**Unmanned cross-country load carrier**

**Who needs it and why**
Our crews service remote sites. They bring steel ballast, pump parts and tools over ground where lorries stop and a driver is at risk. We want a four-wheel-drive carrier without a cab, driven by remote control or by itself. We build and mend our own field equipment, so wearing parts must be available from the trade.

**Volume and cost**
- 12 a year.
- Middle price: uptime comes before lowest cost.

**Load**
- 7,000 kg of dense goods, loaded from above.
- Room for a standard 1,200 x 1,000 mm pallet.
- Towing points at both ends, for a straight pull of 82 kN.

**Size and mass**
- At most 7 m long, 3.25 m wide and 2.8 m high, ready to work.
- At most 9 t empty; can be lifted empty by crane.
- At least 450 mm ground clearance.

**Going**
- Turns within a 12 m circle, measured over its outermost point.
- Climbs and holds on a 60% slope, empty and laden.
- Keeps all four wheels on the ground with one wheel raised 400 mm.
- At least 15 km/h on level tracks.
- Works an 8 h shift away from any mains supply.

**Environment**
- Mud, dust, chaff and brushwood; -10 to +40 °C.
- Any combustion engine meets EU Stage V.

**Control and safety**
- 24 V electrical system.
- Sees all round, by day and night.
- Stops by radio and by buttons at both ends, no higher than 1.7 m.
- Brakes are on within 0.5 s of a stop command, and a stop never tips the vehicle.
- Can be made safe for service and transport.

---

**What the slopes and the load ask**

1. **Load cases.** Empty I allow 8 t, so laden it weighs 15 t, or 147 kN. A 60% slope (31°) asks 147 x 0.515 = 76 kN at the wheels, and the towing points ask 82 kN. I size the drive for 82 kN.

2. **The load stands over the rear axle.** The empty centre of mass is estimated 1.41 m ahead of the rear axle. The bay's centre is 25 mm ahead of it, which puts the laden centre at 0.76 m and 5.45 t on each rear tyre. A bay reaching back to the tail would bring this to 0.56 m, and 6.9 t a tyre on a 40% climb; the tyres carry 6.5 t. So a bulkhead ends the bay 800 mm behind the axle, and the tail is a locker for light kit.

**Turning and keeping four wheels down**

3. **Fold the frame; do not steer the wheels.** For a 12 m circle a steered inner wheel must turn about 47°. Its 1,580 mm tyre would then come within about 400 mm of the middle line, where the frame rails stand at 450. A hinge midway in the 2,800 mm wheelbase keeps both axles rigid. At 40° of fold the mean radius is 1,400 / tan 20° = 3.85 m, and the outer tyre sweeps 10.7 m.

4. **One roll joint instead of a swinging axle.** An axle swinging 14° under the engine needs 442 x sin 14° = 107 mm more room below each rail. A lengthwise journal behind the hinge gives the same freedom without lifting the engine. Straight ahead it allows 2,300 x sin 14° = 556 mm of wheel rise. Square bars end the travel at 14°; at 12° an inner wheel at full lock would rise only about 370 mm.

5. **Steering force.** Two 90/50 cylinders at 180 bar work on 270 mm arms: (6,362 + 4,398) mm² x 18 MPa x 0.27 m = 52 kN m straight ahead. At full lock the arms shrink to 177 and 225 mm, which leaves 40 kN m into a stop and 38 out of it; I count on 35. My estimate for standing laden on soft ground is 30, to be tested. Welded stops meet about 25 mm before the pistons bottom.

6. **The yoke and journal carry this 52 kN m.**
   - The yoke is a closed box. Its 25 mm webs see 52 kN m / (2 x 360 x 182 x 25 mm³) = 16 MPa. The edges of the front plate's window see more, an estimated 96 MPa.
   - The journal, 200 mm outside and 100 inside, sees 71 MPa in bending.
   - Its two bronze bushes, 205 mm between centres, take 255 kN each, or 17 MPa.
   - These sums count steering alone. When the front wheels go light, the front half also hangs on the journal; that bending must still be worked out and added.

**One motor, two axles**

7. **Diesel and hydrostatic drive.** A shift at a mean 40 kW takes 320 kWh. That is some 2 t of batteries with nowhere to charge them, against about 80 l of diesel. The tank holds 123 l.

8. **One hydraulic motor, not four in the wheels.** Wheel motors would take 420 bar lines over a joint that folds and rolls. One 160 cm³ motor drives both axles through a transfer box of (41/22)² = 3.47 and axles of 21, together 72.9. It gives 1,015 N m x 72.9 x 0.88 / 0.79 m = 82 kN. If one axle takes everything, its cardan shaft carries 3,525 N m of its rated 5,000. The rear shaft runs through the hollow journal. The middle shaft's two crosses stand 180 mm either side of the hinge, so they share the fold equally.

9. **Guard against rearing.** On the level the laden front wheels lift at 147 x 0.765 / 1.355 = 83 kN of pull, and sooner when folded. A relief valve therefore holds the forward line to 320 bar. Less 25 bar of boost behind the motor, 160 cm³ x 295 bar / 2π gives 751 N m, which is 61 kN. Steep laden climbs are made backward, at full pull.

10. **Stopping.** Springs close wet brakes in both axles: 2 x 40 kN m / 0.79 m = 101 kN. They come on in two stages. The first, 58 kN in an estimated 0.3 s, stays under the rearing limit. While backing, the second waits for standstill.

**Frames, bay and senses**

11. **Rails are 15 mm S355 plate.** Each is notched over its axle, where a folded 15 x 160 flange carries the lower edge round. The load floor is 6 mm plate on 60 x 100 x 5 tubes at 530 mm. With the load spread, an inner tube takes 22 kN and sees about 44 MPa. Under a 7 t pallet it takes 30 kN, nearer its middle, and sees about 100.

12. **Towing pins are 32 mm 42CrMo4, hardened to 40 HRC.** With 82 kN in the middle of a 105 mm span they see 670 MPa, too much for plain steel.

13. **The mast is fixed.** Its 330 mm lift the cameras 200 mm over the rear body, within the height limit. More cameras look ahead, back and along the flanks.

14. **Lines over the hinge.** Only one twin brake hose and one harness cross it. Each hangs in a free loop, 1,130 mm long, between clips 871 mm apart. I estimate that distance grows by about 40 mm at most.

**Making twelve a year**
- Frames and shells: laser-cut and folded plate, welded. Press tools would never pay.
- Hinge seats and roll housing: finished after welding, since welding pulls them out of line.
- Transfer case: two iron halves, sand cast from one pattern, with 2° draft and stock on the faces.
- Gears: 16MnCr5, hobbed, case hardened and ground.
- Hinge pins, output and through shafts: turned 42CrMo4, with ground seats.
- Bought: engine, pumps, motor, axles, wheels, cylinders, cardan shafts, cooler, cameras and controllers, on standard flanges where these exist.

**Assembly and service**
1. Weld, machine and paint frames, yoke and shells.
2. Press in the bushes, bolt the journal to the yoke, slide it into the rear frame and fit its retainer.
3. Fit axles, cardan shafts, transfer box and cylinders, then join the halves with the hinge pins.
4. Lower in engine and cooler, then the tray, tanks, batteries and electronics.
5. Crane on the shells, then fit hatches, sensors and wheels.

Filters come out downward through the sump guard. The cooler's screen lifts out once the grille and two bolts are off. A red bar pins the hinge straight for service, lifting and transport, and the battery isolator can be padlocked.

**Check against the brief**
- Payload 7,000 kg: met on the level for dense goods in the bay's middle, with 5.45 t on each rear tyre of 6.5 allowed. A 40% climb makes that 6.4, on estimated masses, so the axle loads must be weighed before release. All of it on one pallet against the bulkhead would put 6.8 t on each rear tyre on a 40% climb. So a bar across the floor, 325 mm ahead of the bulkhead, keeps the pallet's middle level with the bay's or ahead of it. The bay holds 1.94 m³, so gravel fills it at about half that mass.
- Pallet: met; 1,230 mm between the eyes, 1,265 long from the bar on the floor to the front uprights.
- Towing 82 kN: met by calculation for the pins, which yield at about 1,100 MPa, and, with little to spare, for the front bumper and its rib, at 41 kN x 365 mm / 56 cm³ = 267 MPa of 345. The rear beam's welds are to be tested.
- Length 6.19 m, width 2.92 m, height 2.44 m: met.
- Empty mass: estimated 8.0 t, to be weighed.
- Crane lift: to be tested. All front eyes must share the load through a spreader; two alone would bring the ribs below them close to yield. The ribs must be thickened until two eyes carry it with the usual margin for lifting.
- Clearance: met empty, with 505 mm on round tyres; to be tested laden, when the tyres may flatten by 55 mm at the hinge and no more.
- Turning circle 10.7 m: met.
- 60% slope: met empty, which asks 40 kN of the 82. Laden it is missed going forward, where 40% is the limit, and nose up it would tip at 0.76 / 1.355 = 56%. Backward, 82 kN against 76 leaves little for soft ground: about 5% of the weight on the wheels, and such ground takes more. The transfer box needs a higher ratio, for which the speed has room; then to be tested there. To climb and hold nose up, the rear axle must move back until the laden centre, even with the frame folded, is well over 0.6 x 1.355 = 0.81 m ahead of it, and forward pull and first brake stage must then pass 76 kN. How far is to be worked out; the turning circle will grow, but must stay within 12 m.
- Holding on 60%: met empty, and laden nose down, with 101 kN against 76; missed laden nose up. For the brakes' first 3 s the travel circuit must help; to be tested.
- Wheel rise: met by calculation, with 556 mm straight ahead and about 370 x sin 14° / sin 12° = 430 mm for an inner wheel at full lock; this rise and the clearances are to be checked on the first carrier.
- Speed: 19.9 km/h at 4,860 motor rpm of 4,900 allowed; met.
- 8 h shift: met at the assumed mean power.
- Temperature, dust and chaff: to be tested.
- Stage V: met by the bought engine, provided the exhaust unit and urea system are those of its type approval.
- 24 V: met.
- All-round sight: cameras on every side, with thermal ones for the night in the mast head and at both ends. Those on the flanks have none; blind spots to be tested, by night too.
- Radio stop: met, by a receiver of its own.
- Stop buttons: met, at most 1,450 mm high at both ends. The rear right corner has none.
- Brakes within 0.5 s, without tipping: to be tested.
- Safe for service and transport: met for steering and power, by lock bar and isolator. The roll joint has no lock, so the frames must be chocked. It needs one that also holds on the crane.
- Trade parts: met for tyres, brakes, bearings, seals and filters; missed for the roll bushes, pins and transfer gears, which are our own. Would you accept spare sets made to our drawings? Cost: not costed; this must be done before release.

One more weak spot: a loose 7 t load under full braking pushes the bay's front wall with 101 x 7/15 = 47 kN, which would bend its 5 mm plate alone. Four uprights of 60 x 60 x 5 tube stand against it. Pushed at mid-height they see 47 kN x 734 mm / 4 / (4 x 16.8 cm³) = 128 MPa, and the tube across their tops about 175. That covers a push, not the blow of a load that has slid, so loads must be lashed. Each corner of the bay has a 20 mm eye for this. Two of them hold the 47 kN with lashings at 45°, which pull 33 kN each: 33 MPa beside the hole.

**Open points, not yet in the model that follows**
- Release waits for: rear axle, transfer ratio, pull and brake settings, roll lock, lifting ribs, the journal's full bending sum, the weighed axle loads and the costing.
- It also waits for your answer on spares: a no would change the roll bushes, pins and transfer gears.

design.py (build123d, millimetres) builds the pieces and their assembly, and ends with product, the parts list, where each made piece names the folder of its shop programs. Its other words: bodies: what moves as one, the first standing still; joins: how the copies of a body hold; joints: a tree, each at 0 in the pose drawn; stops: copies that meet at the end of a range; loops: pins that close a linkage; couples: gears, screws, belts and cables; rolls: how it runs on the floor; cables: drawn only; order: each copy with the way it comes from, and how far; show: about six seconds of the product at work; along: threaded on before the wire is fixed; carries: the load of its use; yearly: how many are made in a year; spec: the ratings, loads, sizes and flows of such a product; drives: what moves each axis; tools: tool points with their payload. Part 1 of 6:

FILE: design.py
"""Unmanned articulated 4x4 carrier. x is to its right, y forward, z up; the origin is on the ground under the rear axle."""

import math

from build123d import *


# Main axes
WHEELBASE, TRACK, AXLE_Z = 2800, 2300, 790
HINGE_Y = WHEELBASE / 2
STEER, ROLL = 40, 14  # degrees each way

# Wheels: 23.1-26 tyres on DW20 x 26 rims
SEAT_R, SEAT_W, RIM_R, RIM_W = 330, 254, 358, 275  # radius and half width of the bead seat and of the flange
TYRE_W, LUG_DEPTH, SHOULDER_R, LUGS = 305, 60, 742, 19
LUG_LEAD = [(-110, 25), (0, 145), (50, 315)]  # a lug's edges: along the crown, across it
LUG_TRAIL = [(112, 315), (65, 130), (-56, -35)]
TYRE_RIBS, TYRE_RIB_R = [(392, 283), (528, 303)], 5  # radius and half width of the rim guard and of the kerbing rib
VENT_RIBS, VENT_RIB_R = [(420, 292), (445, 298), (470, 302)], 2.5  # the fine rings on the sidewall between them
MOULD_LINE = (692, 193, 5)  # radius, half width and bead of the line between the lugs
LUG_PHASES = [167.5, 170, 163, 172]  # rear right, rear left, front right, front left
HUB_X, DISC_T, STUDS, STUD_CIRCLE, HUB_PILOT = 1075, 16, 10, 335, 281  # ten-stud M22 x 1.5 hub, ISO 4107

# Rear body
SKIN, SKIN_R = 5, 8  # sheet and inside bend radius
TAIL_Y, TAIL_X, TAIL_Z = -1680, 940, 1245
BODY_X, BODY_TOP, SIDE_END, BODY_FRONT = 1250, 2105, 555, 855
SLOPE, SLOPE_END = 28, -1062
ARCH_KNEE, ARCH_TOP = (-735, 1572), (-415, 1765)
BAY_X, FLOOR_T = 705, 6  # the load bay
BEARER_W, BEARER_H, BEARER_WALL = 60, 100, 5
BEARERS_Y = [-1330 + 530 * k for k in range(5)]
BAY_FROM, BULKHEAD_TUBES_Z = BEARERS_Y[1], (1690, BODY_TOP - BEARER_H / 2)  # a bulkhead keeps the load over the axle; the tail behind it is a locker for light kit
TAIL_LID, TAIL_LID_SETBACK = (1490, 4), 15  # width and thickness
BAY_TUBE, UPRIGHTS_X, PALLET_STOP_Y, LASHING_EYE = 60, (-440, -170, 170, 440), -475, 120  # the uprights clear the clips' screws; a pallet ahead of its stop spares the rear tyres
RIBS_Y = (-300, 300)
WINDOW_FROM, WINDOW_W, WINDOW_Z, WINDOW_H = 86, 235, 1787, 120  # along the corner facet
FACET_HOLE_AT, FACET_SCREW_Z, FACET_HOLE_Z, FACET_HOLE_D = 70, 2036, 2059, 8
POCKET_X, POCKET_Y, POCKET_Z, POCKET_H, POCKET_T = 990, -1432, 1778, 144, 6
LAMP_X, LAMP_Z, LAMP_SIDE, LAMP_DEPTH, LAMP_PITCH, LAMP_SEAT = 1074, 1860, 90, 30, 64, 19
LOCKER_COVERS, LOCKER_COVER, LOCKER_LAP, SCUPPER_R = [(-1250, 1560), (0, 1935), (545, 1935)], (440, 300, 4), 30, 20  # in the walls of the bay
CAMERA_D, CAMERA_PITCH, POCKET_CAMERA_X, TOW_CAMERA_X = 18, 34, 1140, -125  # a day camera over a thermal one
TOW_GLAND_AT, REAR_HUB_AT = (-130, 1030), (-1250, 1340)
CORNER_BUTTON = (340, 1450)  # along the left corner facet, and high
BELLY_X, BELLY_T, BELLY_GAP, BELLY_FROM, BELLY_Z, BELLY_END = 700, 8, 2, 135, 672, -400
CARRIER_X, CARRIER_W, CARRIER_DROP, CARRIER_T, CARRIER_RUN = 615, 490, 98, 3, (160, 262)
CARRIER_BOLTS_X, CARRIER_BOLTS_AT, CARRIER_HOLES = (415, 640), 212, 415

# Tow gear, for the full pull of the wheels
PULL = 82000
TOW_Z, TOW_FACE, TOW_W, TOW_H, TOW_WALL, TOW_PLATE_T, TOW_ROOT = 930, -1480, 200, 150, 8, 20, -800
TOW_BOLTS = [(x, z) for x in (-70, 70) for z in (-40, 40)]
BEAM_UNITS_Y, BEAM_UNIT_Z, BEAM_UNIT, BEAM_UNIT_PITCH = (-1340, -1220), 910, (68, 50, 4), 90  # stop station and reversing alarm on the beam's left side
JAW_FLANGE, JAW_NECK_D, JAW_NECK_L = (184, 124, 20), 90, 70
JAW_CRADLE, JAW_NIPPLE_AT = 8, 35
JAW_W, JAW_H, JAW_T, JAW_R, JAW_REACH = 100, 120, 15, 22, 205
TOW_PIN_D, TOW_PIN_AT, TOW_PIN_L, TOW_COLLAR, HANDLE_D, CLIP_AT, CLIP_HOLE = 32, 160, 146, (44, 8), 18, JAW_H + 12, 4.5
HANDLE_RISE, HANDLE_R, HANDLE_BEND, HANDLE_L = 12, 30, 70, 50

# Frames
RAIL_X, RAIL_T, RAIL_BOTTOM = 450, 15, 540
RAIL_IN, RAIL_MID = RAIL_X - RAIL_T, RAIL_X - RAIL_T / 2
REAR_TOP, REAR_FROM, REAR_TO = 1130, -1400, 985
FRONT_TOP, FRONT_TO, SUMP_Z, NOSE_Z = 1265, 4280, 700, 840
SUMP_FROM, SUMP_TO, SUMP_T = 3150, 3900, 8
CAP_IN, CAP_OUT, CAP_T, SILL_IN, SILL_T, MOUNT_X = 395, 550, 15, 470, 20, 527
PAD_W, PAD_L, PAD_T, PAD_Z = 160, 300, 25, AXLE_Z + 120
NOTCH_W, NOTCH_LEAN, NOTCH_T, NOTCH_R, NOTCH_FOOT = 400, 65, 15, 45, 720  # a folded flange lines the rails' notch over each axle
NOTCH_Z = PAD_Z + PAD_T + NOTCH_T
CAP_WIDE, CAP_WIDE_Y, AXLE_WALL_Y, AXLE_ARCH = 640, (250, 450), 145, (300, 990)  # over the rear axle
PAD_BOLTS = [(x, y) for x in (-50, 50) for y in (-110, 110)]
REAR_MOUNTS_Y = [y + 80 for y in BEARERS_Y[:-1]] + [BEARERS_Y[-1] - 80]
FRONT_MOUNTS_Y = [1850 + 575 * k for k in range(5)]
GUSSET_X, GUSSET_L, GUSSET_R = 260, 260, 200  # the front caps widen onto the hinge bulkhead
HINGE_RIB_DEPTH, HINGE_RIB_END, HINGE_RIB_T, HINGE_RIB_R, SNIPE = 120, 240, 20, 100, 15  # behind the lower tongue; deeper at the rails
CROSS_T, CROSS_PLATE_T, CROSS_Y, CROSS_Z = 15, 25, 2440, (900, 1200)
BUMPER_T, RIB_DEPTH, VENTS_X, VENT = 20, 75, (134, 200, 266), (44, 200)
CHAFF_SLOTS_X, CHAFF_SLOT, CHAFF_SLOT_AT = (-280, 0, 280), (240, 60), 342  # up the sump guard's slope, ahead of the cooler
GUARD_L, GUARD_T, GUARD_H, GUARDS_Y, GUARD_PITCH, GUARD_BOLT_Z = 560, 6, 110, (680, 2060), 440, 590
FLOOR_Z = REAR_TOP + CAP_T + SILL_T + BEARER_H

# Roll joint
JOURNAL_D, JOURNAL_L, JOURNAL_FLANGE, JOURNAL_SPIGOT, JOURNAL_CIRCLE, JOURNAL_SCREWS = 200, 300, (280, 45), (156, 10), 232, 12
JOURNAL_FILLET, JOURNAL_TAP = 10, 30
BUSH_D, BUSH_L, BUSH_FLANGE_D, BUSH_FLANGE_T, HOUSING_D, HOUSING_L = 220, 80, 250, 9.8, 275, 280
GREASE_GROOVES, GREASE_GROOVE, DIRT_RING = 8, (5, 1.5), (BUSH_FLANGE_D, 12)  # the O-rings round the bushes' flanges are squeezed by a sixth
ROLL_WALL_T, ROLL_WALLS_Y = 25, (725, 960)
RETAINER_D, RETAINER_T, RETAINER_CIRCLE, RETAINER_SCREWS = 275, 30, 140, 8
BUSH_PLAY, BUSH_DOWEL, BUSH_DOWEL_R, BUSH_DOWEL_IN = 0.3, (8, 20), 118, 13
ROLL_STOP_AT, ROLL_STOP_L = 300, 363  # the stop bars bear 44 kN m, with one wheel in the air
YOKE_Y, YOKE_T, YOKE_X, YOKE_Z, WEB_X, WEB_T = 1050, 60, 218, (519, 1155), 180, 25
YOKE_DEPTH, YOKE_WINDOW, YOKE_DRAIN, WEB_REACH, SPACER_L = 140, 268, 30, 210, 185  # a front plate closes the yoke to a box; the journal's screws are reached through its window
TOOLING_D, YOKE_TOOLING, TONGUE_TOOLING = 9, [(x, z) for x in (-140, 140) for z in (-180, 270)], [(-90, 220), (90, 220), (0, 120)]  # hold plates on the boring fixture

# Steering hinge
KNUCKLES_Z, FORK_T, FORK_GAP, FORK_ROOT, BOSS_R, WING_R, LEVER = (562, 1112), 25, 56.2, 205, 85, 46, 270
TONGUE_T, TONGUE_ROOT = 50, 150
BULKHEAD_Y, BULKHEAD_T, BULKHEAD_Z, STOP_SIDE = 1700, 40, 505, 80
BALL_BORE, BALL_OD, BALL_W, BALL_RING_W, BALL_D = 60, 90, 54, 36, 80  # spherical plain bearing GEM 60 ES-2RS
BALL_SEAT = BALL_OD - 0.06
SHIM_T, HINGE_SHIM, BEARING_SHIM = 1, (60, 75), (90, 100)  # each pack is made up at assembly, to set the play
HINGE_HEAD, HINGE_KEEPER, RAM_PIN_D, RAM_HEAD, RAM_KEEPER, PIN_PLAY = (120, 12), 46, 40, (90, 10), 33, 0.08
PIN_L = 2 * FORK_T + FORK_GAP + 4
RAM_BORE, RAM_ROD, RAM_TUBE, RAM_CLOSED, RAM_STROKE, RAM_EYE = 90, 50, 106, 755, 400, 84
RAM_X, RAM_Y = 330, 2350
ELBOW_RISE, ELBOW_OUT, ELBOW_SPLAY = 38, 35, (0, 18)  # at the base and at the rod end
LOCK_L, LOCK_W, LOCK_T, LOCK_HOLE, LOCK_EAR_R = 246, 80, 50, 41, 42  # the bar that locks the steering for service, lifting and transport
LOCK_WASHER = (LOCK_HOLE, 70, 3)  # on its pivot, above and below
LOCK_SET, LOCK_STOWED = 21, 5  # degrees: forward and outward to the lugs, or back and inward to the fork's ear
SENSOR_Z, BRACKET_T, MAGNET = 1216, 8, (20, 6)

# Transfer box and drive line
MODULE, PINION_TEETH, WHEEL_TEETH, GEAR_W, GEAR_GAP, BACKLASH = 5, 22, 41, 55, 6, 0.3
CENTRES = MODULE * (PINION_TEETH + WHEEL_TEETH) / 2
CASE_DEPTH, CASE_X, CASE_R, CASE_WALL, CASE_END, CASE_FLANGE, CASE_DRAFT = 105, 132, 60, 14, 16, (26, 18), 2
CASE_Y = BULKHEAD_Y + BULKHEAD_T + CASE_DEPTH
CASE_SCREWS = [(s * (CASE_X + 12), y) for s in (-1, 1) for y in (-50, 90, 225, 365)] + [(s * 60, y) for s in (-1, 1) for y in (-CASE_X - 12, 2 * CENTRES + CASE_X + 12)]
SPOT_FACE = (18, 16)  # diameter, and height over the joint
CASE_DOWELS = [(-CASE_X - 12, 20), (CASE_X + 12, 295)]
CASE_JACKS = [(-CASE_X - 12, CENTRES), (CASE_X + 12, CENTRES), (0, -CASE_X - 12), (0, 2 * CENTRES + CASE_X + 12)]  # tapped, to push the halves apart
CASE_MOUNTS = [(s * 104, y) for s in (-1, 1) for y in (-90, 250)]
CASE_PORTS = [(70, -96), (96, -35), (-96, 30), (-96, 178), (-70, -96)]  # in the front half: drain plug, level plug, speed sensor, breather and filler, suction
MESH_Y, JET_Z, JET_D, JET_OUT = MODULE * WHEEL_TEETH / 2, 35, 14, 28  # an oil jet aims at each mesh
REAR_JET, FRONT_JET = (CASE_X, MESH_Y, JET_Z), (-CASE_X, CENTRES + MESH_Y, JET_Z)
OIL_COOLER_AT, OIL_COOLER, OIL_COOLER_BOLTS = (2155, 750), (190, 160, 130), [(x, y) for x in (-110, 110) for y in (-65, 65)]
BEARING_BORE, BEARING_OD, BEARING_T, CONE_W, CUP_W, BEARING_IN = 55, 100, 22.75, 21, 18, 35  # 30211; BEARING_IN: from the outer face to the shaft's shoulder
CAGE_RELIEF = (89, 5)  # behind the blind cup
WHEEL_SEAT, COLLAR_D, PRESS = 70, 85, 0.04
SPLINE_MODULE, SPLINE_TEETH, SPLINE_ANGLE, SPLINE_SHIFT, SPLINE_PLAY = 1.5, 34, 25, 0.2, 0.05  # involute, flank centred
SPLINE_D, HUB_BORE, HUB_ROOT, RUN_OUT = 54.6, 49.2, 55.2, (47.5, 16, 3, 6)  # the hob runs out in the neck: diameter, length, radius, and the ramp up to the teeth
COVER_D, COVER_T, COVER_CIRCLE, COVER_BORE, COVER_RECESS, SEAL_W = 150, 16, 126, 90, 5, 10
O_RING, O_RING_AT, GROOVE = (95, 3), -5.5, (95.2, 4)  # squeezed by 20%
FLANGE_D, FLANGE_T, FLANGE_CIRCLE, FLANGE_BOLTS, FLANGE_PILOT, PILOT_H = 150, 16, 130, 8, 90, 2.3  # cardan flange DIN 150, ISO 7646, with M12 screws
HUB_D, HUB_OUT, WASHER, SLIP = 75, 85, (64, 10), 4  # the rearmost flange slides so far each way
STUB_L, END_TAP = 96, 34  # a shaft's end, from its shoulder
WHEEL_KEY, MOTOR_KEY = (20, 12, 50, 7.5), (14, 9, 70, 5.5)  # DIN 6885: width, height, length, depth in the shaft
MOTOR_PILOT, MOTOR_CIRCLE, MOTOR_SQUARE, MOTOR_FLANGE_T = 180, 224, 200, 22  # four-bolt pad, ISO 3019-2
MOTOR_SHAFT, MOTOR_SHAFT_L, MOTOR_SHOULDER, PINION_HUB = 45, 90, 40, 70
CROSS_REACH = 75  # from a cardan flange to its cross
CROSS_OUT = CASE_Y - CASE_DEPTH - HUB_OUT - CROSS_REACH - HINGE_Y  # from the hinge to either cross
PINION_Y, BEVEL_RATIO, PLANET_RATIO = 320, 3.5, 6

# Front shell
DECK_FROM, DECK_TO, DECK_TOP, WALL_X, WING_X, WAIST_Z = 1745, 2885, 1920, 500, 700, 1555
HOOD_TOP, HOOD_FALL, HOOD_CORNER = 1880, 6.5, 3420
NOSE_Y, NOSE_TOP = FRONT_TO + BUMPER_T, 1600
SHELL_Z = FRONT_TOP + CAP_T + SILL_T
HATCH_W, HATCH_L, HATCH_LAP, HATCH_T = 880, 510, 30, SKIN
HATCH_GAP, HATCH_SEAL_T = 2.5, 3  # rubber, squeezed by a sixth
DECK_HATCHES_Y, HOOD_HATCH_AT, NOSE_HATCH_AT = (2110, 2625), 412, 265  # over tanks, batteries and electronics, engine and air cleaner, belt and cooler
EYE_X, EYES_Y, EYE_H, EYE_R, EYE_HOLE, EYE_T = 660, (1830, 2290), 135, 50, 50, 20
LIFT_RIB_T, LIFT_RIB_PITCH, LIFT_RIB_EDGE = 8, 100, ((600, DECK_TOP - SKIN), (460, 1620))  # two under each eye, down to the sill
STALK_Y, STALK_Z, STALK_RISE, STALK_L, STALK_D, STALK_WALL = 2540, 1812, 18, 380, 42, 3
MAST_Y, MAST_L, MAST_D, MAST_WALL, MAST_PLATE, MAST_CIRCLE = 1800, 330, 76, 4, (180, 8), 140
BACKING, CABLE_HOLE = (160, 96, 10), 30  # plates behind the mast and the stalks
LARGE_GLAND, SMALL_GLAND = (25, 11, 30, 28, 18), (16, 8, 19, 23, 8)  # thread, its length, across flats, height, bore
ANTENNAS_X, ANTENNA_Y, BEACON_X = (-450, -250, 250, 450), MAST_Y, 135
SWITCH_HOLE, NOSE_BUTTON, NOSE_SWITCH = 22.5, (4220, 1450), (4040, 1400)
COWL_HOLE, COWL_FLANGE, COWL_CIRCLE, VENTILATOR_AT, SNORKEL_AT, SNORKEL_PORT = 112, (170, 5), 146, (560, 2750), (-560, 508), (52, 0, -130)
FIREWALL_Y, BAFFLE_Y, BAFFLE_OPENING = 3018, 4115, (363, 1465)
LIGHTS_X, LIGHTS_Z, LIGHT_PITCH = 400, 1170, 140
NOSE_ROOF_L, GRILLE_GAP, GRILLE_POST, GRILLE_SCREWS_Z = 545, 2, (40, 275, 10), (1340, 1535)  # the grille is folded over the nose's edge and screwed on

# Engine bay and tray
CRANK_Z, FLYWHEEL_Y, BELL_CIRCLE = 1160, 3130, 428.6  # SAE 3 flywheel housing
COUPLING_D, COUPLING_CIRCLE, COUPLING_SCREWS, COUPLING_SEAT, COUPLING_T = 352.4, 333.4, 8, 39.6, 10  # SAE J620 flywheel 11.5; the seat's depth is from the housing's face
COUPLING_TEETH, COUPLING_TEETH_D, COUPLING_PLAY, PUMP_SPLINE_L = 24, (104, 116), 0.4, 55  # the hub's crowned teeth are drawn as blocks
FEET_X, FEET_Y, FEET_Z, FOOT_T, MOUNT_H, SHELF_T = 330, (3220, 3720), 1080, 20, 60, 20
COOLER_Y, COOLER_Z, COOLER_BOLTS_X = 4025, 820, 350
COOLER, COOLER_STAYS, COOLER_GAP = (388, 65, 720), [(-200, 670), (200, 670)], 4  # half width, half depth, height
COOLER_SEAL, COOLER_RIM = (25, 14), 15  # the cooler's rim squeezes the foam to 10
SCREEN, SCREEN_FRAME, SCREEN_X, SCREEN_PEG_Z, SCREEN_BOLT_Z = (358, 28, 22, 640), 36, 330, 40, 622  # half width, depth, foot and top, on the cooler's face
THERMOSTAT, THERMOSTAT_Z, THERMOSTAT_STUB = (70, 78, 95, 280), -56, 20  # on the pump's case port: thickness, height, and its ends along the pump
THERMOSTAT_PORTS, THERMOSTAT_BOLTS = [(120, 38), (180, 38), (250, 48)], [(s * 26, z) for s in (-1, 1) for z in (150, 213)]  # to the cooler, from it, to the tank
LIMITER, LIMITER_AT, LIMITER_BOLTS = (120, 78, 65), (80, 322), [(x, y) for x in (-35, 35) for y in (-27, 27)]  # on the motor's port block
FILTERS, FILTER_HOLE = [(215, 250), (-215, 460)], 130  # for oil and for fuel, from the flywheel housing
TRAY_X, TRAY_FROM, TRAY_TO, TRAY_T, TRAY_BOLT_X = 455, 1770, 3025, 8, 417
TRAY_Z = FRONT_TOP + CAP_T + TRAY_T
TANK_X, TANK_L, TANK_H, TANK_T, TANKS_Y, TANK_FOOT, TANK_FOOT_PITCH = 380, 310, 540, 3, (1950, 2280), (60, 10), 200
TRAY_BOLTS_Y = [y + s * TANK_FOOT_PITCH / 2 for y in TANKS_Y for s in (-1, 1)] + [2650, 2980]
NECK_D, NECK_BORE, NECK_H, UNIONS_X, UNION_D, UNION_HOLE, UNION_BORES = 90, 76, 110, (-280, 280), 54, 39, (8, 32)  # bores for fuel and for oil
UNION_THREAD, SIPHON_HOLE, FUEL_VALVE_L, COCK_L = 12, (4, 15), 55, 90  # the hole in each return tube, and how far under the tank's top
FILLER_X, SENDER_X, DRAIN_AT, TANK_BOSS, BOSS_HOLE, UREA_NECK = -150, 120, (-155, 40), (30, 14), 20, (56, 35, 625)  # the urea neck's diameter, place and height
BATTERY, BATTERIES_AT, CLAMP_W, CLAMP_T, PAN_T, PAN_LIP = (175, 353, 190), (-180, 2623), 60, 5, 3, 35
BATTERY_PAD_X, BATTERY_PAD_T, CLAMP_GAP = 125, 6, 4  # foam, squeezed by a third
BOX_AT, BOX_W, BOX_L, BOX_H, BOX_T, BOX_LIP, BOX_FOOT_H = (220, 2605), 300, 300, 120, 3, 25, 25
BOX_FEET = [(0, -125), (0, 125), (-125, 0), (125, 0)]
LID_SCREWS = [(s * (BOX_W / 2 + 16), y) for s in (-1, 1) for y in (-110, 110)]
LID_GAP, LID_L, GASKET_T, GASKET_W = 3, 310, 4.5, 18  # foam, squeezed by a third
EXCHANGER, EXCHANGER_OPENING, EXCHANGER_DROP = (200, 70), 160, 28  # on the lid: side and height; its inner fan hangs into the box
EXCHANGER_SCREWS = [(x, y) for x in (-92, 92) for y in (-80, 80)]
GLANDS_X, GLAND_Z = (-80, 0, 40, 80), 70
BOARD_AT, BOARD, BOARD_HOLES, STANDOFF_H = (-75, 70), (120, 110, 1.6), [(x, y) for x in (-55, 55) for y in (-50, 50)], 12
COMPUTER_AT, CONTROLLER_AT, CONVERTER_AT, MODULE_PITCH, MODULE_EAR_T = (75, -70), (75, 70), (-75, -70), 104, 3
BOARD_PLUGS = {"supply": (-5, 38), "buttons": (28, 38), "output": (48, 8), "signals": (48, -20), "converter": (-30, 38)}
FUSES_AT = [(-21.25, 13), (-21.25, 26)]
UNITS_Y, UNIT_PITCH, UNIT_FOOT_T = 2935, 140, 8
POWER_X, BOTTLE_X, UREA_X, VALVES_X = UNITS_X = (-300, -100, 100, 300)
ROOF_MODULES = [(-540, 2060), (-540, 2700), (540, 2060)]  # radio, camera hub, stop receiver

# Ways of hoses and cables
SUCTION_WAY, RETURN_WAY, LEADS_WAY, UNION_Z, UNION_OUT = (358, 2815), (-362, 2836), (260, 2830), 28, 40
SUCTION_HOLE, RETURN_HOLE, TRAY_HOLE, WALL_HOLE = 64, 56, 44, 44
FUEL_WAY, EARTH_WAY, SIDE_WAY, LINES_Z, PORT_PITCH = (-400, 1450), (-460, 1400), (450, 1335), 1745, 36  # through the firewall; under the valve block
FRONT_WAY_X, FRONT_CLIP_Y, REAR_WAY, REAR_CLIP_Z, LOCKER_WAY = 200, 1790, (110, 1070), 1215, (-1100, 1215)
LOOP_X, LOOP_Z, LOOP_SAG, CROOK_H = 15, 1600, 280, 60  # brake hose and harness hang over the steering axis, 1130 long between their clips
FRONT_LOOP_CLIPS, REAR_LOOP_CLIPS = ([(x, LOOP_Z) for x in (riser, LOOP_X)] for riser in (FRONT_WAY_X, REAR_WAY[0]))  # before and after each crook
REAR_CLIPS = [(REAR_WAY[0], REAR_CLIP_Z), *REAR_LOOP_CLIPS]
TRAVEL_HOSE_D, TRAVEL_BEND, TRAVEL_LEADS = 38, 180, [(110, 35), (35, 95)]  # each hose's corners lie so far from its ferrules at the motor and at the pump
PORT_THREAD, PORT_THREAD_L, PORT_NUT = 42, 14, (50, 26)  # 24 degree cone 30S, M42 x 2, ISO 8434-1
STEM_D, STEM_BORE, STEM_BEND, FERRULE = 30, 22, 45, (48, 70)
MOTOR_STEM, PUMP_STEM, PUMP_STEM_DROOP = (45, 60, 110), (90, 70, 120), 10  # a hose end's angle, and its lengths from the port to the corner and on to the ferrule's mouth

CLEAR = {3: 3.4, 5: 5.5, 6: 6.6, 8: 9, 10: 11, 12: 13.5, 14: 15.5, 16: 17.5, 20: 22, 24: 26}  # ISO 273 clearance holes
PITCH = {3: 0.5, 5: 0.8, 6: 1, 8: 1.25, 10: 1.5, 12: 1.75, 14: 2, 16: 2, 20: 2.5, 24: 3}
WELD_NUTS = {10: (17, 8, 12.5), 12: (19, 10, 14.8)}  # DIN 929: across flats, height, hole in the sheet
X, Y, Z = Vector(1, 0, 0), Vector(0, 1, 0), Vector(0, 0, 1)
CUT = Mode.SUBTRACT


# Features that the pieces share; each works on the sketch or part being built


def sin(angle):
    return math.sin(math.radians(angle))


def cos(angle):
    return math.cos(math.radians(angle))


def tan(angle):
    return math.tan(math.radians(angle))


def ring(diameter, count, start=0):
    """Evenly spaced spots on a circle."""
    return [(diameter / 2 * cos(start + 360 * k / count), diameter / 2 * sin(start + 360 * k / count)) for k in range(count)]


def both_sides(corners):
    """A half outline and its image across the second axis."""
    return [*corners, *[(-c[0], *c[1:]) for c in reversed(corners) if c[0]]]


def flipped(half):
    """The image of a half outline across the first axis."""
    return [(c[0], -c[1], *c[2:]) for c in reversed(half)]


def outline(*corners, mode=Mode.ADD):
    """A polygon; a third number rounds that corner."""
    points, ends, edges = [Vector(*c[:2]) for c in corners], [], []
    for k, corner in enumerate(corners):
        here, radius = points[k], corner[2] if len(corner) > 2 else 0
        back, on = (points[k - 1] - here).normalized(), (points[(k + 1) % len(points)] - here).normalized()
        half = back.get_angle(on) / 2
        ends.append((here + back * radius / tan(half), here + on * radius / tan(half)))
        if radius:
            edges.append(Edge.make_three_point_arc(ends[k][0], here + (back + on).normalized() * (radius / sin(half) - radius), ends[k][1]))
    edges += [Edge.make_line(ends[k - 1][1], ends[k][0]) for k in range(len(ends)) if (ends[k - 1][1] - ends[k][0]).length > 1e-6]
    add(Face(Wire(edges)), mode=mode)


def belt(*circles):
    """The outline round circles (x, y, radius), taken anticlockwise."""
    ways = [math.degrees(math.atan2(b[1] - a[1], b[0] - a[0]) - math.acos((a[2] - b[2]) / math.dist(a[:2], b[:2]))) for a, b in zip(circles, circles[1:] + circles[:1])]
    corners = []
    for (x, y, radius), before, after in zip(circles, ways[-1:] + ways, ways):
        turn = (after - before) % 360
        corners.append((x + radius / cos(turn / 2) * cos(before + turn / 2), y + radius / cos(turn / 2) * sin(before + turn / 2), radius))
    outline(*corners)


def strip(points, thickness, radius):
    """The section of a folded sheet: one face runs through the points, and the metal lies to their left."""
    points = [Vector(*p) for p in points]
    ways = [(b - a).normalized() for a, b in zip(points, points[1:])]
    near, far = [], []
    for here, before, after in zip(points, ways[:1] + ways, ways + ways[-1:]):
        turn = before.cross(after).Z
        other = here + Z.cross(before + after) * thickness / (1 + before.dot(after))
        radii = (0, 0) if abs(turn) < 1e-9 else (radius + thickness, radius) if turn > 0 else (radius, radius + thickness)
        near.append((here.X, here.Y, radii[0]))
        far.append((other.X, other.Y, radii[1]))
    outline(*near, *reversed(far))


def holes(diameter, spots):
    with Locations(*spots):
        Circle(diameter / 2, mode=CUT)


def window(x, y, width, height, radius):
    with Locations((x, y)):
        RectangleRounded(width, height, radius, mode=CUT)


def bend(sheet, start, end, angle, thickness, radius):
    """A bend along an edge of a sheet that lies on that plane, to the right of start-end. Gives the flange's plane: x along the edge, y outward."""
    a, b = sheet.from_local_coords(start), sheet.from_local_coords(end)
    edge = Plane(a, b - a, sheet.z_dir)
    axis = Axis(a + sheet.z_dir * (thickness + radius if angle > 0 else -radius), edge.x_dir * math.copysign(1, angle))
    add(Solid.revolve(Face(Wire.make_polygon([a, b, b + sheet.z_dir * thickness, a + sheet.z_dir * thickness])), abs(angle), axis))
    turned = lambda way: way.rotate(Axis((0, 0, 0), axis.direction), abs(angle))
    return Plane(axis.position + turned(a - axis.position), edge.x_dir, turned(edge.z_dir))


def block(x0, x1, y0, y1, z0, z1, radius=0, mode=Mode.ADD):
    """A box between its limits, with rounded edges if a radius is given."""
    solid = Solid.make_box(abs(x1 - x0), abs(y1 - y0), abs(z1 - z0), Plane((min(x0, x1), min(y0, y1), min(z0, z1))))
    add(solid.fillet(radius, solid.edges()) if radius else solid, mode=mode)


def rod(diameter, length, way, *starts, mode=Mode.ADD):
    """Cylinders that run one way from their starts."""
    add([Solid.make_cylinder(diameter / 2, length, Plane(start, z_dir=way)) for start in starts], mode=mode)


def drill(diameter, depth, way, *starts):
    rod(diameter, depth, way, *starts, mode=CUT)


def tap(size, depth, way, *starts):
    """Blind tapped holes; the core drill goes two pitches further."""
    drill(size, depth, way, *starts)
    drill(size - PITCH[size], depth + 2 * PITCH[size], way, *starts)


def lead_in(diameter, way, *starts):
    """A 1 mm chamfer at the mouth of bores."""
    add([Solid.make_cone(diameter / 2 + 1, diameter / 2, 1, Plane(start, z_dir=way)) for start in starts], mode=CUT)


def on_face(spots, z):
    return [(x, y, z) for x, y in spots]


def spun(*profile):
    """A turned section (radius, height), to be revolved about z."""
    with BuildSketch(Plane.XZ) as section:
        outline(*profile)
    return section.sketch


def disc(diameter, z0, z1, edge=0.5):
    """The rim of a turned section, with both edges broken."""
    return [(diameter / 2 - edge, z0), (diameter / 2, z0 + edge), (diameter / 2, z1 - edge), (diameter / 2 - edge, z1)]


def at(point, up, across=None):
    """The place of a piece whose z axis points up and whose x axis points across."""
    return Location(Plane(origin=point, x_dir=across, z_dir=up) if across is not None else Plane(origin=point, z_dir=up))


def opposite(plane):
    """Where a flat plate lies on the vehicle's other side."""
    flip = lambda v: Vector(-v.X, v.Y, v.Z)
    return Plane(flip(plane.origin), flip(plane.x_dir), -flip(plane.z_dir))


# Rear frame

SLOPE_PLANE = Plane((0, TAIL_Y + SKIN, TAIL_Z + 2), X, (0, sin(SLOPE), cos(SLOPE)))  # the body's underside; y runs down it


def on_slope(run, lift=0):
    """(y, z) of a point so far down the slope and so far above it."""
    point = SLOPE_PLANE.from_local_coords((0, run, lift))
    return point.Y, point.Z


def slope_z(y, lift=0):
    return SLOPE_PLANE.origin.Z - (y - SLOPE_PLANE.origin.Y) * tan(SLOPE) + lift / cos(SLOPE)


def slope_run(z, lift=0):
    return (SLOPE_PLANE.origin.Z + lift * cos(SLOPE) - z) / sin(SLOPE)


BELLY_UNDER = -BELLY_GAP - BELLY_T
BELLY_KNEE = (*on_slope(slope_run(BELLY_Z + BELLY_T, -BELLY_GAP), -BELLY_GAP), 2 * BELLY_T)
TOW_GLAND = (TOW_GLAND_AT[0], slope_run(TOW_GLAND_AT[1], BELLY_UNDER))


def axle_notch(y, rear, front):
    """The notch over an axle, from its foot at one height to its foot at another."""
    half = lambda z: NOTCH_W / 2 + (NOTCH_Z - z) / tan(NOTCH_LEAN)
    return [(y - half(rear), rear), *[(y + s * NOTCH_W / 2, NOTCH_Z, NOTCH_R + NOTCH_T) for s in (-1, 1)], (y + half(front), front)]


def guard_bolts(y):
    return [(y + s * GUARD_PITCH / 2, GUARD_BOLT_Z) for s in (-1, 1)]


def make_rear_rail():
    with BuildPart() as rail:
        with BuildSketch(Plane.YZ):
            outline((REAR_FROM, REAR_TOP), (REAR_FROM, slope_z(REAR_FROM, -BELLY_GAP)), BELLY_KNEE, *axle_notch(0, BELLY_Z + BELLY_T, RAIL_BOTTOM), (REAR_TO, RAIL_BOTTOM), (REAR_TO, REAR_TOP))
            holes(12, guard_bolts(GUARDS_Y[0]))
        extrude(amount=RAIL_T / 2, both=True)
    return rail.part


def make_rear_cap():
    with BuildPart() as cap:
        with BuildSketch():
            swell = [(CAP_WIDE, CAP_WIDE_Y[0], 150), (CAP_OUT, CAP_WIDE_Y[1], 150)]
            outline((CAP_IN, REAR_FROM), (CAP_OUT, REAR_FROM, 20), *flipped(swell), *swell, (CAP_OUT, REAR_TO, 20), (CAP_IN, REAR_TO))
            holes(14, [(MOUNT_X, y) for y in REAR_MOUNTS_Y])
            for _, y in PAD_BOLTS[:2]:
                with Locations((CAP_IN, y), (CAP_IN + 100, y)):
                    Circle(28, mode=CUT)  # lets a socket down to the axle bolts
        extrude(amount=CAP_T / 2, both=True)
    return cap.part


def make_axle_pad():
    with BuildPart() as pad:
        with BuildSketch():
            RectangleRounded(PAD_W + 10, PAD_L, 20)
            holes(CLEAR[24], PAD_BOLTS)
        extrude(amount=PAD_T)
    return pad.part


def make_notch_flange():
    with BuildPart() as flange:
        with BuildSketch(Plane.YZ):
            strip([corner[:2] for corner in reversed(axle_notch(0, NOTCH_FOOT, NOTCH_FOOT))], NOTCH_T, NOTCH_R)
        extrude(amount=PAD_W / 2, both=True)
        drill(CLEAR[24], NOTCH_T, -Z, *on_face(PAD_BOLTS, NOTCH_Z))
    return flange.part


def make_axle_wall():
    with BuildPart() as wall:
        with BuildSketch(Plane.XZ):
            outline(*both_sides([(*AXLE_ARCH, 40), (RAIL_MID - PAD_W / 2, NOTCH_Z), (RAIL_IN, NOTCH_Z), (RAIL_IN, REAR_TOP)]))
            holes(50, [(s * REAR_WAY[0], REAR_WAY[1]) for s in (-1, 1)])  # harness
        extrude(amount=-CROSS_T)
    return wall.part


def roll_stop(side):
    """(x, z) of a stop bar, on whose face the yoke plate's edge lands flat at the end of the roll."""
    out = YOKE_X + STOP_SIDE / 2 + 0.2
    return side * (out * cos(ROLL) + ROLL_STOP_AT * sin(ROLL)), AXLE_Z + ROLL_STOP_AT * cos(ROLL) - out * sin(ROLL)


def make_roll_wall():
    with BuildPart() as wall:
        with BuildSketch(Plane.XZ):
            outline(*both_sides([(RAIL_IN, RAIL_BOTTOM), (RAIL_IN, REAR_TOP)]))
            holes(HOUSING_D + 0.3, [(0, AXLE_Z)])
            for side in (-1, 1):
                with Locations(roll_stop(side)):
                    RectangleRounded(STOP_SIDE + 0.4, STOP_SIDE + 0.4, 3, rotation=-side * ROLL, mode=CUT)
            holes(50, [(s * REAR_WAY[0], REAR_WAY[1]) for s in (-1, 1)])  # hose and harness
        extrude(amount=-ROLL_WALL_T)
    return wall.part


def make_tow_wall():
    with BuildPart() as wall:
        with BuildSketch(Plane.XZ):
            outline(*both_sides([(RAIL_IN, slope_z(TOW_ROOT, -BELLY_GAP)), (RAIL_IN, REAR_TOP)]))
            for side in (-1, 1):
                window(side * 270, 980, 160, 140, 40)
        extrude(amount=-CROSS_T)
    return wall.part


def make_belly_plate():
    with BuildPart() as belly:
        with BuildSketch(Plane.YZ):
            strip([on_slope(BELLY_FROM, BELLY_UNDER), on_slope(slope_run(BELLY_Z, BELLY_UNDER), BELLY_UNDER), (BELLY_END, BELLY_Z)], BELLY_T, 2 * BELLY_T)
        extrude(amount=BELLY_X, both=True)
        with BuildSketch(SLOPE_PLANE):
            outline(*both_sides([(TOW_W / 2 + 0.15, slope_run(TOW_Z + TOW_H / 2, BELLY_UNDER) - 0.3), (TOW_W / 2 + 0.15, slope_run(TOW_Z - TOW_H / 2, -BELLY_GAP) + 0.3)]))
            with Locations(*[(x, CARRIER_BOLTS_AT) for x in CARRIER_BOLTS_X]):
                Circle(WELD_NUTS[12][2] / 2)
            with Locations(TOW_GLAND):
                Circle(LARGE_GLAND[0] / 2)  # M25 x 1.5 for the cable gland
        extrude(amount=BELLY_UNDER, mode=CUT)
    return belly.part


def make_belly_cheek():
    top, rear = FLOOR_Z - BEARER_H - 5, SLOPE_END + 10
    with BuildPart() as cheek:
        with BuildSketch(Plane.YZ):
            outline((rear, top), (rear, slope_z(rear, -BELLY_GAP)), BELLY_KNEE, (BELLY_END, BELLY_Z + BELLY_T), (-NOTCH_W / 2, top, 20))
        extrude(amount=SKIN / 2, both=True)
    return cheek.part


def box_tube(width, height, wall, length):
    with BuildPart() as tube:
        with BuildSketch():
            RectangleRounded(width, height, 2 * wall)
            RectangleRounded(width - 2 * wall, height - 2 * wall, wall, mode=CUT)
        extrude(amount=length)
    return tube.part


BEAM_TAPS = [(-TOW_W / 2, TOW_Z - BEAM_UNIT_Z, y + s * BEAM_UNIT_PITCH / 2 - TOW_FACE - TOW_PLATE_T) for y in BEAM_UNITS_Y for s in (-1, 1)]


def make_tow_beam():
    """Along z from the tow plate; y is down."""
    with BuildPart() as beam:
        add(box_tube(TOW_W, TOW_H, TOW_WALL, TOW_ROOT - TOW_FACE - TOW_PLATE_T))
        drill(6, TOW_WALL, X, *BEAM_TAPS)
    return beam.part


def make_tow_plate():
    with BuildPart() as plate:
        with BuildSketch():
            RectangleRounded(TOW_W, TOW_H, 10)
            with Locations((TOW_CAMERA_X + 15, 0)):
                RectangleRounded(74, CAMERA_PITCH + 44, 20)  # carries the middle cameras
            holes(16, TOW_BOLTS)
            holes(CAMERA_D + 0.5, [(TOW_CAMERA_X, s * CAMERA_PITCH / 2) for s in (-1, 1)])
        extrude(amount=TOW_PLATE_T)
    return plate.part


def make_belly_guard():
    with BuildPart() as guard:
        with BuildSketch(Plane.XZ):
            under, x = RAIL_BOTTOM - 18, RAIL_X + GUARD_T
            strip([(-x, under + GUARD_H), (-x, under), (x, under), (x, under + GUARD_H)], GUARD_T, 2 * GUARD_T)
        extrude(amount=GUARD_L / 2, both=True)
        drill(CLEAR[12], 2 * x, X, *[(-x, y, z) for y, z in guard_bolts(0)])
        drill(40, GUARD_T, Z, *on_face([(-200, 0), (200, 0)], under))  # drains
    return guard.part


# Tow jaw, along z from its seat


def make_jaw_flange():
    with BuildPart() as flange:
        with BuildSketch():
            RectangleRounded(*JAW_FLANGE[:2], 20)
            holes(CLEAR[16], TOW_BOLTS)
        extrude(amount=JAW_FLANGE[2])
    return flange.part


def make_jaw_neck():
    """Its end cradles the jaw's bends."""
    with BuildPart() as neck:
        rod(JAW_NECK_D, JAW_NECK_L + JAW_CRADLE, Z, (0, 0, 0))
        with BuildSketch(Plane.YZ):
            with Locations((0, JAW_NECK_L + JAW_H / 2)):
                RectangleRounded(JAW_H, JAW_H, JAW_R + JAW_T)
        extrude(amount=JAW_W / 2, both=True, mode=CUT)
        drill(9, 14, -X, (JAW_NECK_D / 2, 0, JAW_NIPPLE_AT))
        drill(10, 10, -X, (JAW_NECK_D / 2, 0, JAW_NIPPLE_AT))  # M10 x 1 for the grease nipple
    return neck.part


def make_tow_jaw():
    root = JAW_FLANGE[2] + JAW_NECK_L
    with BuildPart() as jaw:
        with BuildSketch(Plane.YZ):
            strip([(-JAW_H / 2, JAW_REACH), (-JAW_H / 2, root), (JAW_H / 2, root), (JAW_H / 2, JAW_REACH)], JAW_T, JAW_R)
        extrude(amount=JAW_W / 2, both=True)
        fillet(jaw.edges().filter_by(Axis.Y).group_by(Axis.Z)[-1], 35)
        drill(TOW_PIN_D + 2, JAW_H, Y, (0, -JAW_H / 2, TOW_PIN_AT))
    return jaw.part


def make_tow_pin():
    tip = R_CLIP_PIN / 2
    with BuildPart() as pin:
        revolve(spun((0, -TOW_PIN_L), (tip - 2, -TOW_PIN_L), (tip, 4 - TOW_PIN_L), (tip, -JAW_H - 7), (TOW_PIN_D / 2, -JAW_H - 1), (TOW_PIN_D / 2, 0),
                     *disc(TOW_COLLAR[0], 0, TOW_COLLAR[1], 1), (0, TOW_COLLAR[1])), Axis.Z)
        drill(CLIP_HOLE, 2 * tip, X, (-tip, 0, -CLIP_AT))
    return pin.part


def make_pin_handle():
    with BuildPart() as handle:
        with BuildLine(Plane.XZ) as path:
            stem = Line((0, 0), (0, HANDLE_RISE))
            crook = CenterArc((HANDLE_R, HANDLE_RISE), HANDLE_R, 180, -HANDLE_BEND)
            PolarLine((HANDLE_R * (1 - cos(HANDLE_BEND)), HANDLE_RISE + HANDLE_R * sin(HANDLE_BEND)), HANDLE_L, 90 - HANDLE_BEND)
        with BuildSketch():
            Circle(HANDLE_D / 2)
        sweep(path=path.wire())
    return handle.part


# Roll joint, along z


def make_roll_housing():
    """One bore, finished after welding, seats both bushes; the room between them holds grease."""
    seat = BUSH_D / 2
    with BuildPart() as housing:
        revolve(spun((seat + 1, 0), *disc(HOUSING_D, 0, HOUSING_L, 1), (seat + 1, HOUSING_L), (seat, HOUSING_L - 1), (seat, 1)), Axis.Z)
        drill(9, HOUSING_D / 2, -X, (HOUSING_D / 2, 0, HOUSING_L / 2))
        drill(10, 10, -X, (HOUSING_D / 2, 0, HOUSING_L / 2))  # M10 x 1 for the grease nipple
        for z, way in ((0, Z), (HOUSING_L, -Z)):
            drill(BUSH_DOWEL[0], BUSH_DOWEL_IN, way, (-BUSH_DOWEL_R, 0, z))
    return housing.part


def grease_grooves():
    """The corners of the broach's section; the grooves lead grease along the bore and on to the thrust face."""
    bore, (width, depth) = (JOURNAL_D + BUSH_PLAY) / 2, GREASE_GROOVE
    tooth = [(bore - depth, -width / 2), (bore + depth, -width / 2), (bore + depth, width / 2), (bore - depth, width / 2)]
    return [(x * u - y * v, x * v + y * u) for u, v in ring(2, GREASE_GROOVES, 180 / GREASE_GROOVES) for x, y in tooth]


def make_roll_bush():
    inner, outer, end = (JOURNAL_D + BUSH_PLAY) / 2, BUSH_D / 2 + PRESS, 5 - BUSH_L
    with BuildPart() as bush:
        revolve(spun((inner + 1, end), (outer - 1, end), (outer, end + 2), (outer, 0), *disc(BUSH_FLANGE_D, 0, BUSH_FLANGE_T), (inner + JOURNAL_FILLET, BUSH_FLANGE_T),
                     (inner, BUSH_FLANGE_T - JOURNAL_FILLET), (inner, end + 1)), Axis.Z)
        with BuildSketch():
            outline(*grease_grooves())
        extrude(amount=BUSH_L, both=True, mode=CUT)
        drill(BUSH_DOWEL[0] + 0.5, BUSH_FLANGE_T, Z, (BUSH_DOWEL_R, 0, 0))  # a dowel keeps it from turning
    return bush.part


def make_roll_stop():
    with BuildPart() as stop:
        with BuildSketch():
            RectangleRounded(STOP_SIDE, STOP_SIDE, 3)
        extrude(amount=ROLL_STOP_L)
    return stop.part


def make_journal():
    """z = 0 is its rear end."""
    face = JOURNAL_L + JOURNAL_FLANGE[1]
    front, bore = face + JOURNAL_SPIGOT[1], BEARING_OD / 2
    with BuildPart() as journal:
        revolve(spun((bore + 1, 0), (JOURNAL_D / 2 - 1, 0), (JOURNAL_D / 2, 2), (JOURNAL_D / 2, JOURNAL_L, JOURNAL_FILLET), *disc(JOURNAL_FLANGE[0], JOURNAL_L, face, 1), (JOURNAL_SPIGOT[0] / 2 - 0.05, face),
                     *disc(JOURNAL_SPIGOT[0] - 0.1, face, front, 1)[2:], (bore + 1, front), (bore, front - 1), (bore, 1)), Axis.Z)
        tap(20, JOURNAL_TAP, -Z, *on_face(ring(JOURNAL_CIRCLE, JOURNAL_SCREWS, 15), face))
        tap(10, 20, -Z, *on_face(ring(COVER_CIRCLE, 4, 45), front))
        tap(16, 30, Z, *on_face(ring(RETAINER_CIRCLE, RETAINER_SCREWS, 22.5), 0))
    return journal.part


def cover_section(diameter, thickness, sealed=True):
    """A cover whose spigot (z < 0) carries an O-ring and bears through shims on a bearing's outer ring; the lip seal sits in its outer face."""
    spigot, deep = BEARING_OD / 2 - 0.03, BEARING_T + SHIM_T - BEARING_IN
    low, high = O_RING_AT - GROOVE[1] / 2, O_RING_AT + GROOVE[1] / 2
    groove = [(spigot, low), (GROOVE[0] / 2, low), (GROOVE[0] / 2, high), (spigot, high)]
    seat = [(BEARING_OD / 2 + 0.5, thickness), (BEARING_OD / 2, thickness - 1), (BEARING_OD / 2, thickness - SEAL_W), (COVER_BORE / 2, thickness - SEAL_W)]
    return spun((COVER_BORE / 2, deep), (spigot - 0.5, deep), (spigot, deep + 1), *groove, (spigot, 0), *disc(diameter, 0, thickness, 1),
                *(seat if sealed else [(0, thickness), (0, deep + COVER_RECESS), (COVER_BORE / 2, deep + COVER_RECESS)]))


def make_roll_retainer():
    with BuildPart() as retainer:
        revolve(cover_section(RETAINER_D, RETAINER_T), Axis.Z)
        drill(CLEAR[16], RETAINER_T, Z, *on_face(ring(RETAINER_CIRCLE, RETAINER_SCREWS, 22.5), 0))
    return retainer.part

def make_yoke_plate():
    with BuildPart() as plate:
        with BuildSketch(Plane.XZ):
            outline(*both_sides([(YOKE_X, YOKE_Z[0] - AXLE_Z, 15), (YOKE_X, YOKE_Z[1] - AXLE_Z, 15)]))
            holes(JOURNAL_SPIGOT[0], [(0, 0)])
            holes(CLEAR[20], ring(JOURNAL_CIRCLE, JOURNAL_SCREWS, 15))
            holes(TOOLING_D, YOKE_TOOLING)
        extrude(amount=-YOKE_T)
    return plate.part


WEB_Z = KNUCKLES_Z[0] + FORK_GAP / 2 + FORK_T, KNUCKLES_Z[1] - FORK_GAP / 2 - FORK_T  # between the forks


def make_yoke_web():
    (low, high), waist = WEB_Z, YOKE_DEPTH + WEB_T + 20
    with BuildPart() as web:
        with BuildSketch(Plane.YZ):
            outline((0, low), (WEB_REACH, low), (WEB_REACH, low + 25), (waist, low + 70, 60), (waist, high - 70, 60), (WEB_REACH, high - 25), (WEB_REACH, high), (0, high))
        extrude(amount=WEB_T / 2, both=True)
    return web.part


def make_yoke_front():
    half, (low, high) = WEB_X - WEB_T / 2, (z - AXLE_Z for z in WEB_Z)
    with BuildPart() as plate:
        with BuildSketch(Plane.XZ):
            outline(*both_sides([(half, low), (half, high)]))
            holes(YOKE_WINDOW, [(0, 0)])
            holes(YOKE_DRAIN, both_sides([(half - 2 * YOKE_DRAIN, low)]))
        extrude(amount=-WEB_T)
    return plate.part


def make_fork_spacer():
    """Carries a web on between the two plates of a fork."""
    with BuildPart() as spacer:
        with BuildSketch(Plane.YZ):
            Rectangle(SPACER_L, FORK_GAP, align=(Align.MIN, Align.CENTER))
        extrude(amount=WEB_T / 2, both=True)
    return spacer.part


# Steering hinge, about the hinge's axis

LOCK_LUG, LOCK_EAR = (-LEVER - LOCK_L * sin(LOCK_SET), LOCK_L * cos(LOCK_SET)), (-LEVER + LOCK_L * sin(LOCK_STOWED), -LOCK_L * cos(LOCK_STOWED))


def make_fork_plate():
    """The four plates are alike: the upper pair carries the cylinders, the lower one the lock bar."""
    root, (ear_x, ear_y) = YOKE_Y + YOKE_T - HINGE_Y, LOCK_EAR
    with BuildPart() as fork:
        with BuildSketch():
            belt(*both_sides([(FORK_ROOT, root, 0), (-ear_x, ear_y, LOCK_EAR_R), (LEVER, 0, WING_R), (0, 0, BOSS_R)]))
            holes(BALL_BORE, [(0, 0)])
            holes(RAM_PIN_D, both_sides([(LEVER, 0), LOCK_EAR]))
            holes(12, [(-HINGE_KEEPER, 0), (HINGE_KEEPER, 0)])
            holes(10, both_sides([(LEVER, -RAM_KEEPER), (ear_x, ear_y + RAM_KEEPER)]))
        extrude(amount=FORK_T / 2, both=True)
    return fork.part


def make_tongue():
    root = BULKHEAD_Y - HINGE_Y
    with BuildPart() as tongue:
        with BuildSketch():
            belt((TONGUE_ROOT, root, 0), (-TONGUE_ROOT, root, 0), (0, 0, BOSS_R - 5))
            holes(BALL_D + 2, [(0, 0)])
            holes(TOOLING_D, TONGUE_TOOLING)
        extrude(amount=TONGUE_T / 2, both=True)
        drill(BALL_SEAT, TONGUE_T, Z, (0, 0, -BALL_RING_W / 2))
        drill(9, BOSS_R, Y, (0, 5 - BOSS_R, 0))
        drill(10, 10, Y, (0, 5 - BOSS_R, 0))  # M10 x 1 for the grease nipple
    return tongue.part


def make_hinge_bearing_ring():
    with BuildPart() as outer:
        revolve(spun((0, -BALL_RING_W / 2), *disc(BALL_OD, -BALL_RING_W / 2, BALL_RING_W / 2, 1), (0, BALL_RING_W / 2)), Axis.Z)
        Sphere(BALL_D / 2 + 0.05, mode=CUT)
    return outer.part


def make_hinge_bearing_ball():
    with BuildPart() as inner:
        Sphere(BALL_D / 2)
        Cylinder(BALL_BORE / 2 + 4, BALL_W)
        Box(BALL_OD, BALL_OD, BALL_W, mode=Mode.INTERSECT)
        Cylinder(BALL_BORE / 2, BALL_W, mode=CUT)
    return inner.part


def pin_section(diameter, head):
    radius = (diameter - PIN_PLAY) / 2
    return spun((0, -PIN_L), (radius - 1.5, -PIN_L), (radius, 3 - PIN_L), (radius, 0), *disc(head[0], 0, head[1], 1), (0, head[1]))


def make_hinge_pin():
    with BuildPart() as pin:
        revolve(pin_section(BALL_BORE, HINGE_HEAD), Axis.Z)
        drill(CLEAR[12], HINGE_HEAD[1], Z, (-HINGE_KEEPER, 0, 0), (HINGE_KEEPER, 0, 0))
        drill(MAGNET[0] + 0.2, 3, -Z, (0, 0, HINGE_HEAD[1]))  # seat of the angle sensor's magnet
    return pin.part


def make_cylinder_pin():
    middle = -FORK_T - FORK_GAP / 2
    with BuildPart() as pin:
        revolve(pin_section(RAM_PIN_D, RAM_HEAD), Axis.Z)
        drill(CLEAR[10], RAM_HEAD[1], Z, (RAM_KEEPER, 0, 0))
        drill(9, RAM_HEAD[1] - middle + 4, -Z, (0, 0, RAM_HEAD[1]))
        drill(10, 10, -Z, (0, 0, RAM_HEAD[1]))  # M10 x 1 for the grease nipple
        drill(4, RAM_PIN_D / 2, Y, (0, 0, middle))
    return pin.part


def make_lock_pin():
    with BuildPart() as pin:
        revolve(pin_section(RAM_PIN_D - 0.4, RAM_HEAD), Axis.Z)
        drill(CLEAR[10], RAM_HEAD[1], Z, (RAM_KEEPER, 0, 0))
    return pin.part


def make_lock_bar():
    """Along x from its pivot."""
    with BuildPart() as bar:
        with BuildSketch():
            with Locations((LOCK_L / 2, 0)):
                SlotCenterToCenter(LOCK_L, LOCK_W)
            holes(LOCK_HOLE, [(0, 0), (LOCK_L, 0)])
        extrude(amount=LOCK_T)
    return bar.part


def make_lock_lug():
    root = BULKHEAD_Y - HINGE_Y - LOCK_LUG[1]
    with BuildPart() as lug:
        with BuildSketch():
            belt((60, root, 0), (-60, root, 0), (0, 0, LOCK_EAR_R))
            holes(LOCK_HOLE, [(0, 0)])
            holes(10, [(0, RAM_KEEPER)])
        extrude(amount=FORK_T / 2, both=True)
    return lug.part


def make_steering_stop():
    with BuildPart() as stop:
        with BuildSketch():
            Rectangle(STOP_SIDE, STOP_SIDE)
        extrude(amount=FORK_GAP / 2 + FORK_T, both=True)
    return stop.part


def ram_eye(x, way):
    rod(RAM_EYE, BALL_W, Z, (x, 0, -BALL_W / 2))
    block(x, x + way * 62, -RAM_ROD / 2 - 5, RAM_ROD / 2 + 5, -BALL_W / 2, BALL_W / 2)
    drill(RAM_PIN_D + 0.1, BALL_W, Z, (x, 0, -BALL_W / 2))


RAM_PORTS = [(x, 0, RAM_TUBE / 2 + 13) for x in (110, RAM_CLOSED - 185)]


def make_cylinder_barrel():
    """Along x from its pin."""
    mouth, r = RAM_CLOSED - 60, RAM_TUBE / 2
    with BuildPart() as barrel:
        with BuildSketch():
            outline((62, 0), (62, r - 6), (68, r), (mouth - 3, r), (mouth, r - 3), (mouth, RAM_ROD / 2 + 0.05), (mouth - 100, RAM_ROD / 2 + 0.05), (mouth - 100, RAM_BORE / 2), (95, RAM_BORE / 2), (95, 0))
        revolve(axis=Axis.X)
        ram_eye(0, 1)
        rod(30, 18, -Z, *RAM_PORTS)
        drill(12, 30, -Z, *RAM_PORTS)
        drill(18, 15, -Z, *RAM_PORTS)  # M18 x 1.5
    return barrel.part


def make_cylinder_rod():
    """Along x, to its pin at the origin."""
    piston = 120 - RAM_CLOSED
    with BuildPart() as ram:
        rod(RAM_BORE - 0.1, 50, X, (piston, 0, 0))
        rod(RAM_ROD, -piston - 50, X, (piston, 0, 0))
        ram_eye(0, -1)
    return ram.part


def make_port_elbow():
    """Its hose leaves along x."""
    with BuildPart() as elbow:
        extrude(hexagon(24), 10)
        rod(18, 12, -Z, (0, 0, 0))
        rod(22, ELBOW_RISE + 12, Z, (0, 0, 0))
        rod(18, ELBOW_OUT, X, (0, 0, ELBOW_RISE))
        drill(11, ELBOW_RISE + 18, Z, (0, 0, -12))
        drill(10, ELBOW_OUT, X, (0, 0, ELBOW_RISE))
    return elbow.part


def make_sensor_bracket():
    with BuildPart() as bracket:
        with BuildSketch(Plane.YZ):
            strip([(-30, SENSOR_Z), (BULKHEAD_Y - HINGE_Y, SENSOR_Z), (BULKHEAD_Y - HINGE_Y, SENSOR_Z + 62)], BRACKET_T, 1.5 * BRACKET_T)
        extrude(amount=45, both=True)
        drill(CLEAR[5], BRACKET_T, Z, (-27, 0, SENSOR_Z), (27, 0, SENSOR_Z))
        drill(CLEAR[10], BRACKET_T, -Y, *[(x, BULKHEAD_Y - HINGE_Y, z) for x, z in SENSOR_BOLTS])
    return bracket.part


SENSOR_BOLTS = [(-25, SENSOR_Z + 43), (25, SENSOR_Z + 43)]


def make_angle_sensor():
    """Hangs from z = 0."""
    with BuildPart() as sensor:
        with BuildSketch():
            SlotOverall(70, 24)
        extrude(amount=-10)
        rod(40, 33, -Z, (0, 0, 0))
        rod(14, 40, Y, (0, 0, -18))
        drill(5, 10, -Z, (-27, 0, 0), (27, 0, 0))
    return sensor.part


def make_sensor_magnet():
    with BuildPart() as magnet:
        rod(*MAGNET, Z, (0, 0, 0))
    return magnet.part


# Front frame

FRONT_FROM = BULKHEAD_Y + BULKHEAD_T


def make_front_rail():
    with BuildPart() as rail:
        with BuildSketch(Plane.YZ):
            outline((FRONT_FROM, FRONT_TOP), (FRONT_FROM, RAIL_BOTTOM), *axle_notch(WHEELBASE, RAIL_BOTTOM, SUMP_Z), (SUMP_TO, SUMP_Z, 2 * SUMP_T), (FRONT_TO, NOSE_Z), (FRONT_TO, FRONT_TOP))
            holes(12, guard_bolts(GUARDS_Y[1]))
            holes(8, [(OIL_COOLER_AT[0] + y, OIL_COOLER_AT[1] + z) for y, z in OIL_COOLER_BOLTS])
        extrude(amount=RAIL_T / 2, both=True)
    return rail.part


def make_front_cap():
    with BuildPart() as cap:
        with BuildSketch():
            outline((GUSSET_X, FRONT_FROM), (CAP_OUT, FRONT_FROM, 20), (CAP_OUT, FRONT_TO), (CAP_IN, FRONT_TO), (CAP_IN, FRONT_FROM + GUSSET_L, GUSSET_R), (GUSSET_X, FRONT_FROM + CAP_T))
            holes(CLEAR[14], [(MOUNT_X, y) for y in FRONT_MOUNTS_Y])
            holes(12, [(TRAY_BOLT_X, y) for y in TRAY_BOLTS_Y])
            for _, y in PAD_BOLTS[:2]:
                with Locations((CAP_IN, WHEELBASE + y), (CAP_IN + 100, WHEELBASE + y)):
                    Circle(28, mode=CUT)  # lets a socket down to the axle bolts
        extrude(amount=CAP_T / 2, both=True)
    return cap.part


def make_hinge_bulkhead():
    top = FRONT_TOP + CAP_T
    with BuildPart() as bulkhead:
        with BuildSketch(Plane.XZ):
            outline(*both_sides([(RAIL_X, BULKHEAD_Z, 15), (RAIL_X, top), (FRONT_WAY_X + 40, top), (FRONT_WAY_X + 40, top - 35, 20), (FRONT_WAY_X - 30, top - 35, 20), (FRONT_WAY_X - 30, top)]))
            with Locations((0, AXLE_Z + CENTRES / 2)):
                SlotCenterToCenter(CENTRES, FLANGE_D + 8, rotation=90, mode=CUT)
            for side in (-1, 1):
                window(side * 265, KNUCKLES_Z[1] + 10, 215, 140, 25)  # the steering cylinders swing here
            holes(CLEAR[16], [(x, AXLE_Z + y) for x, y in CASE_MOUNTS])
            holes(10, SENSOR_BOLTS)
        extrude(amount=-BULKHEAD_T)
    return bulkhead.part
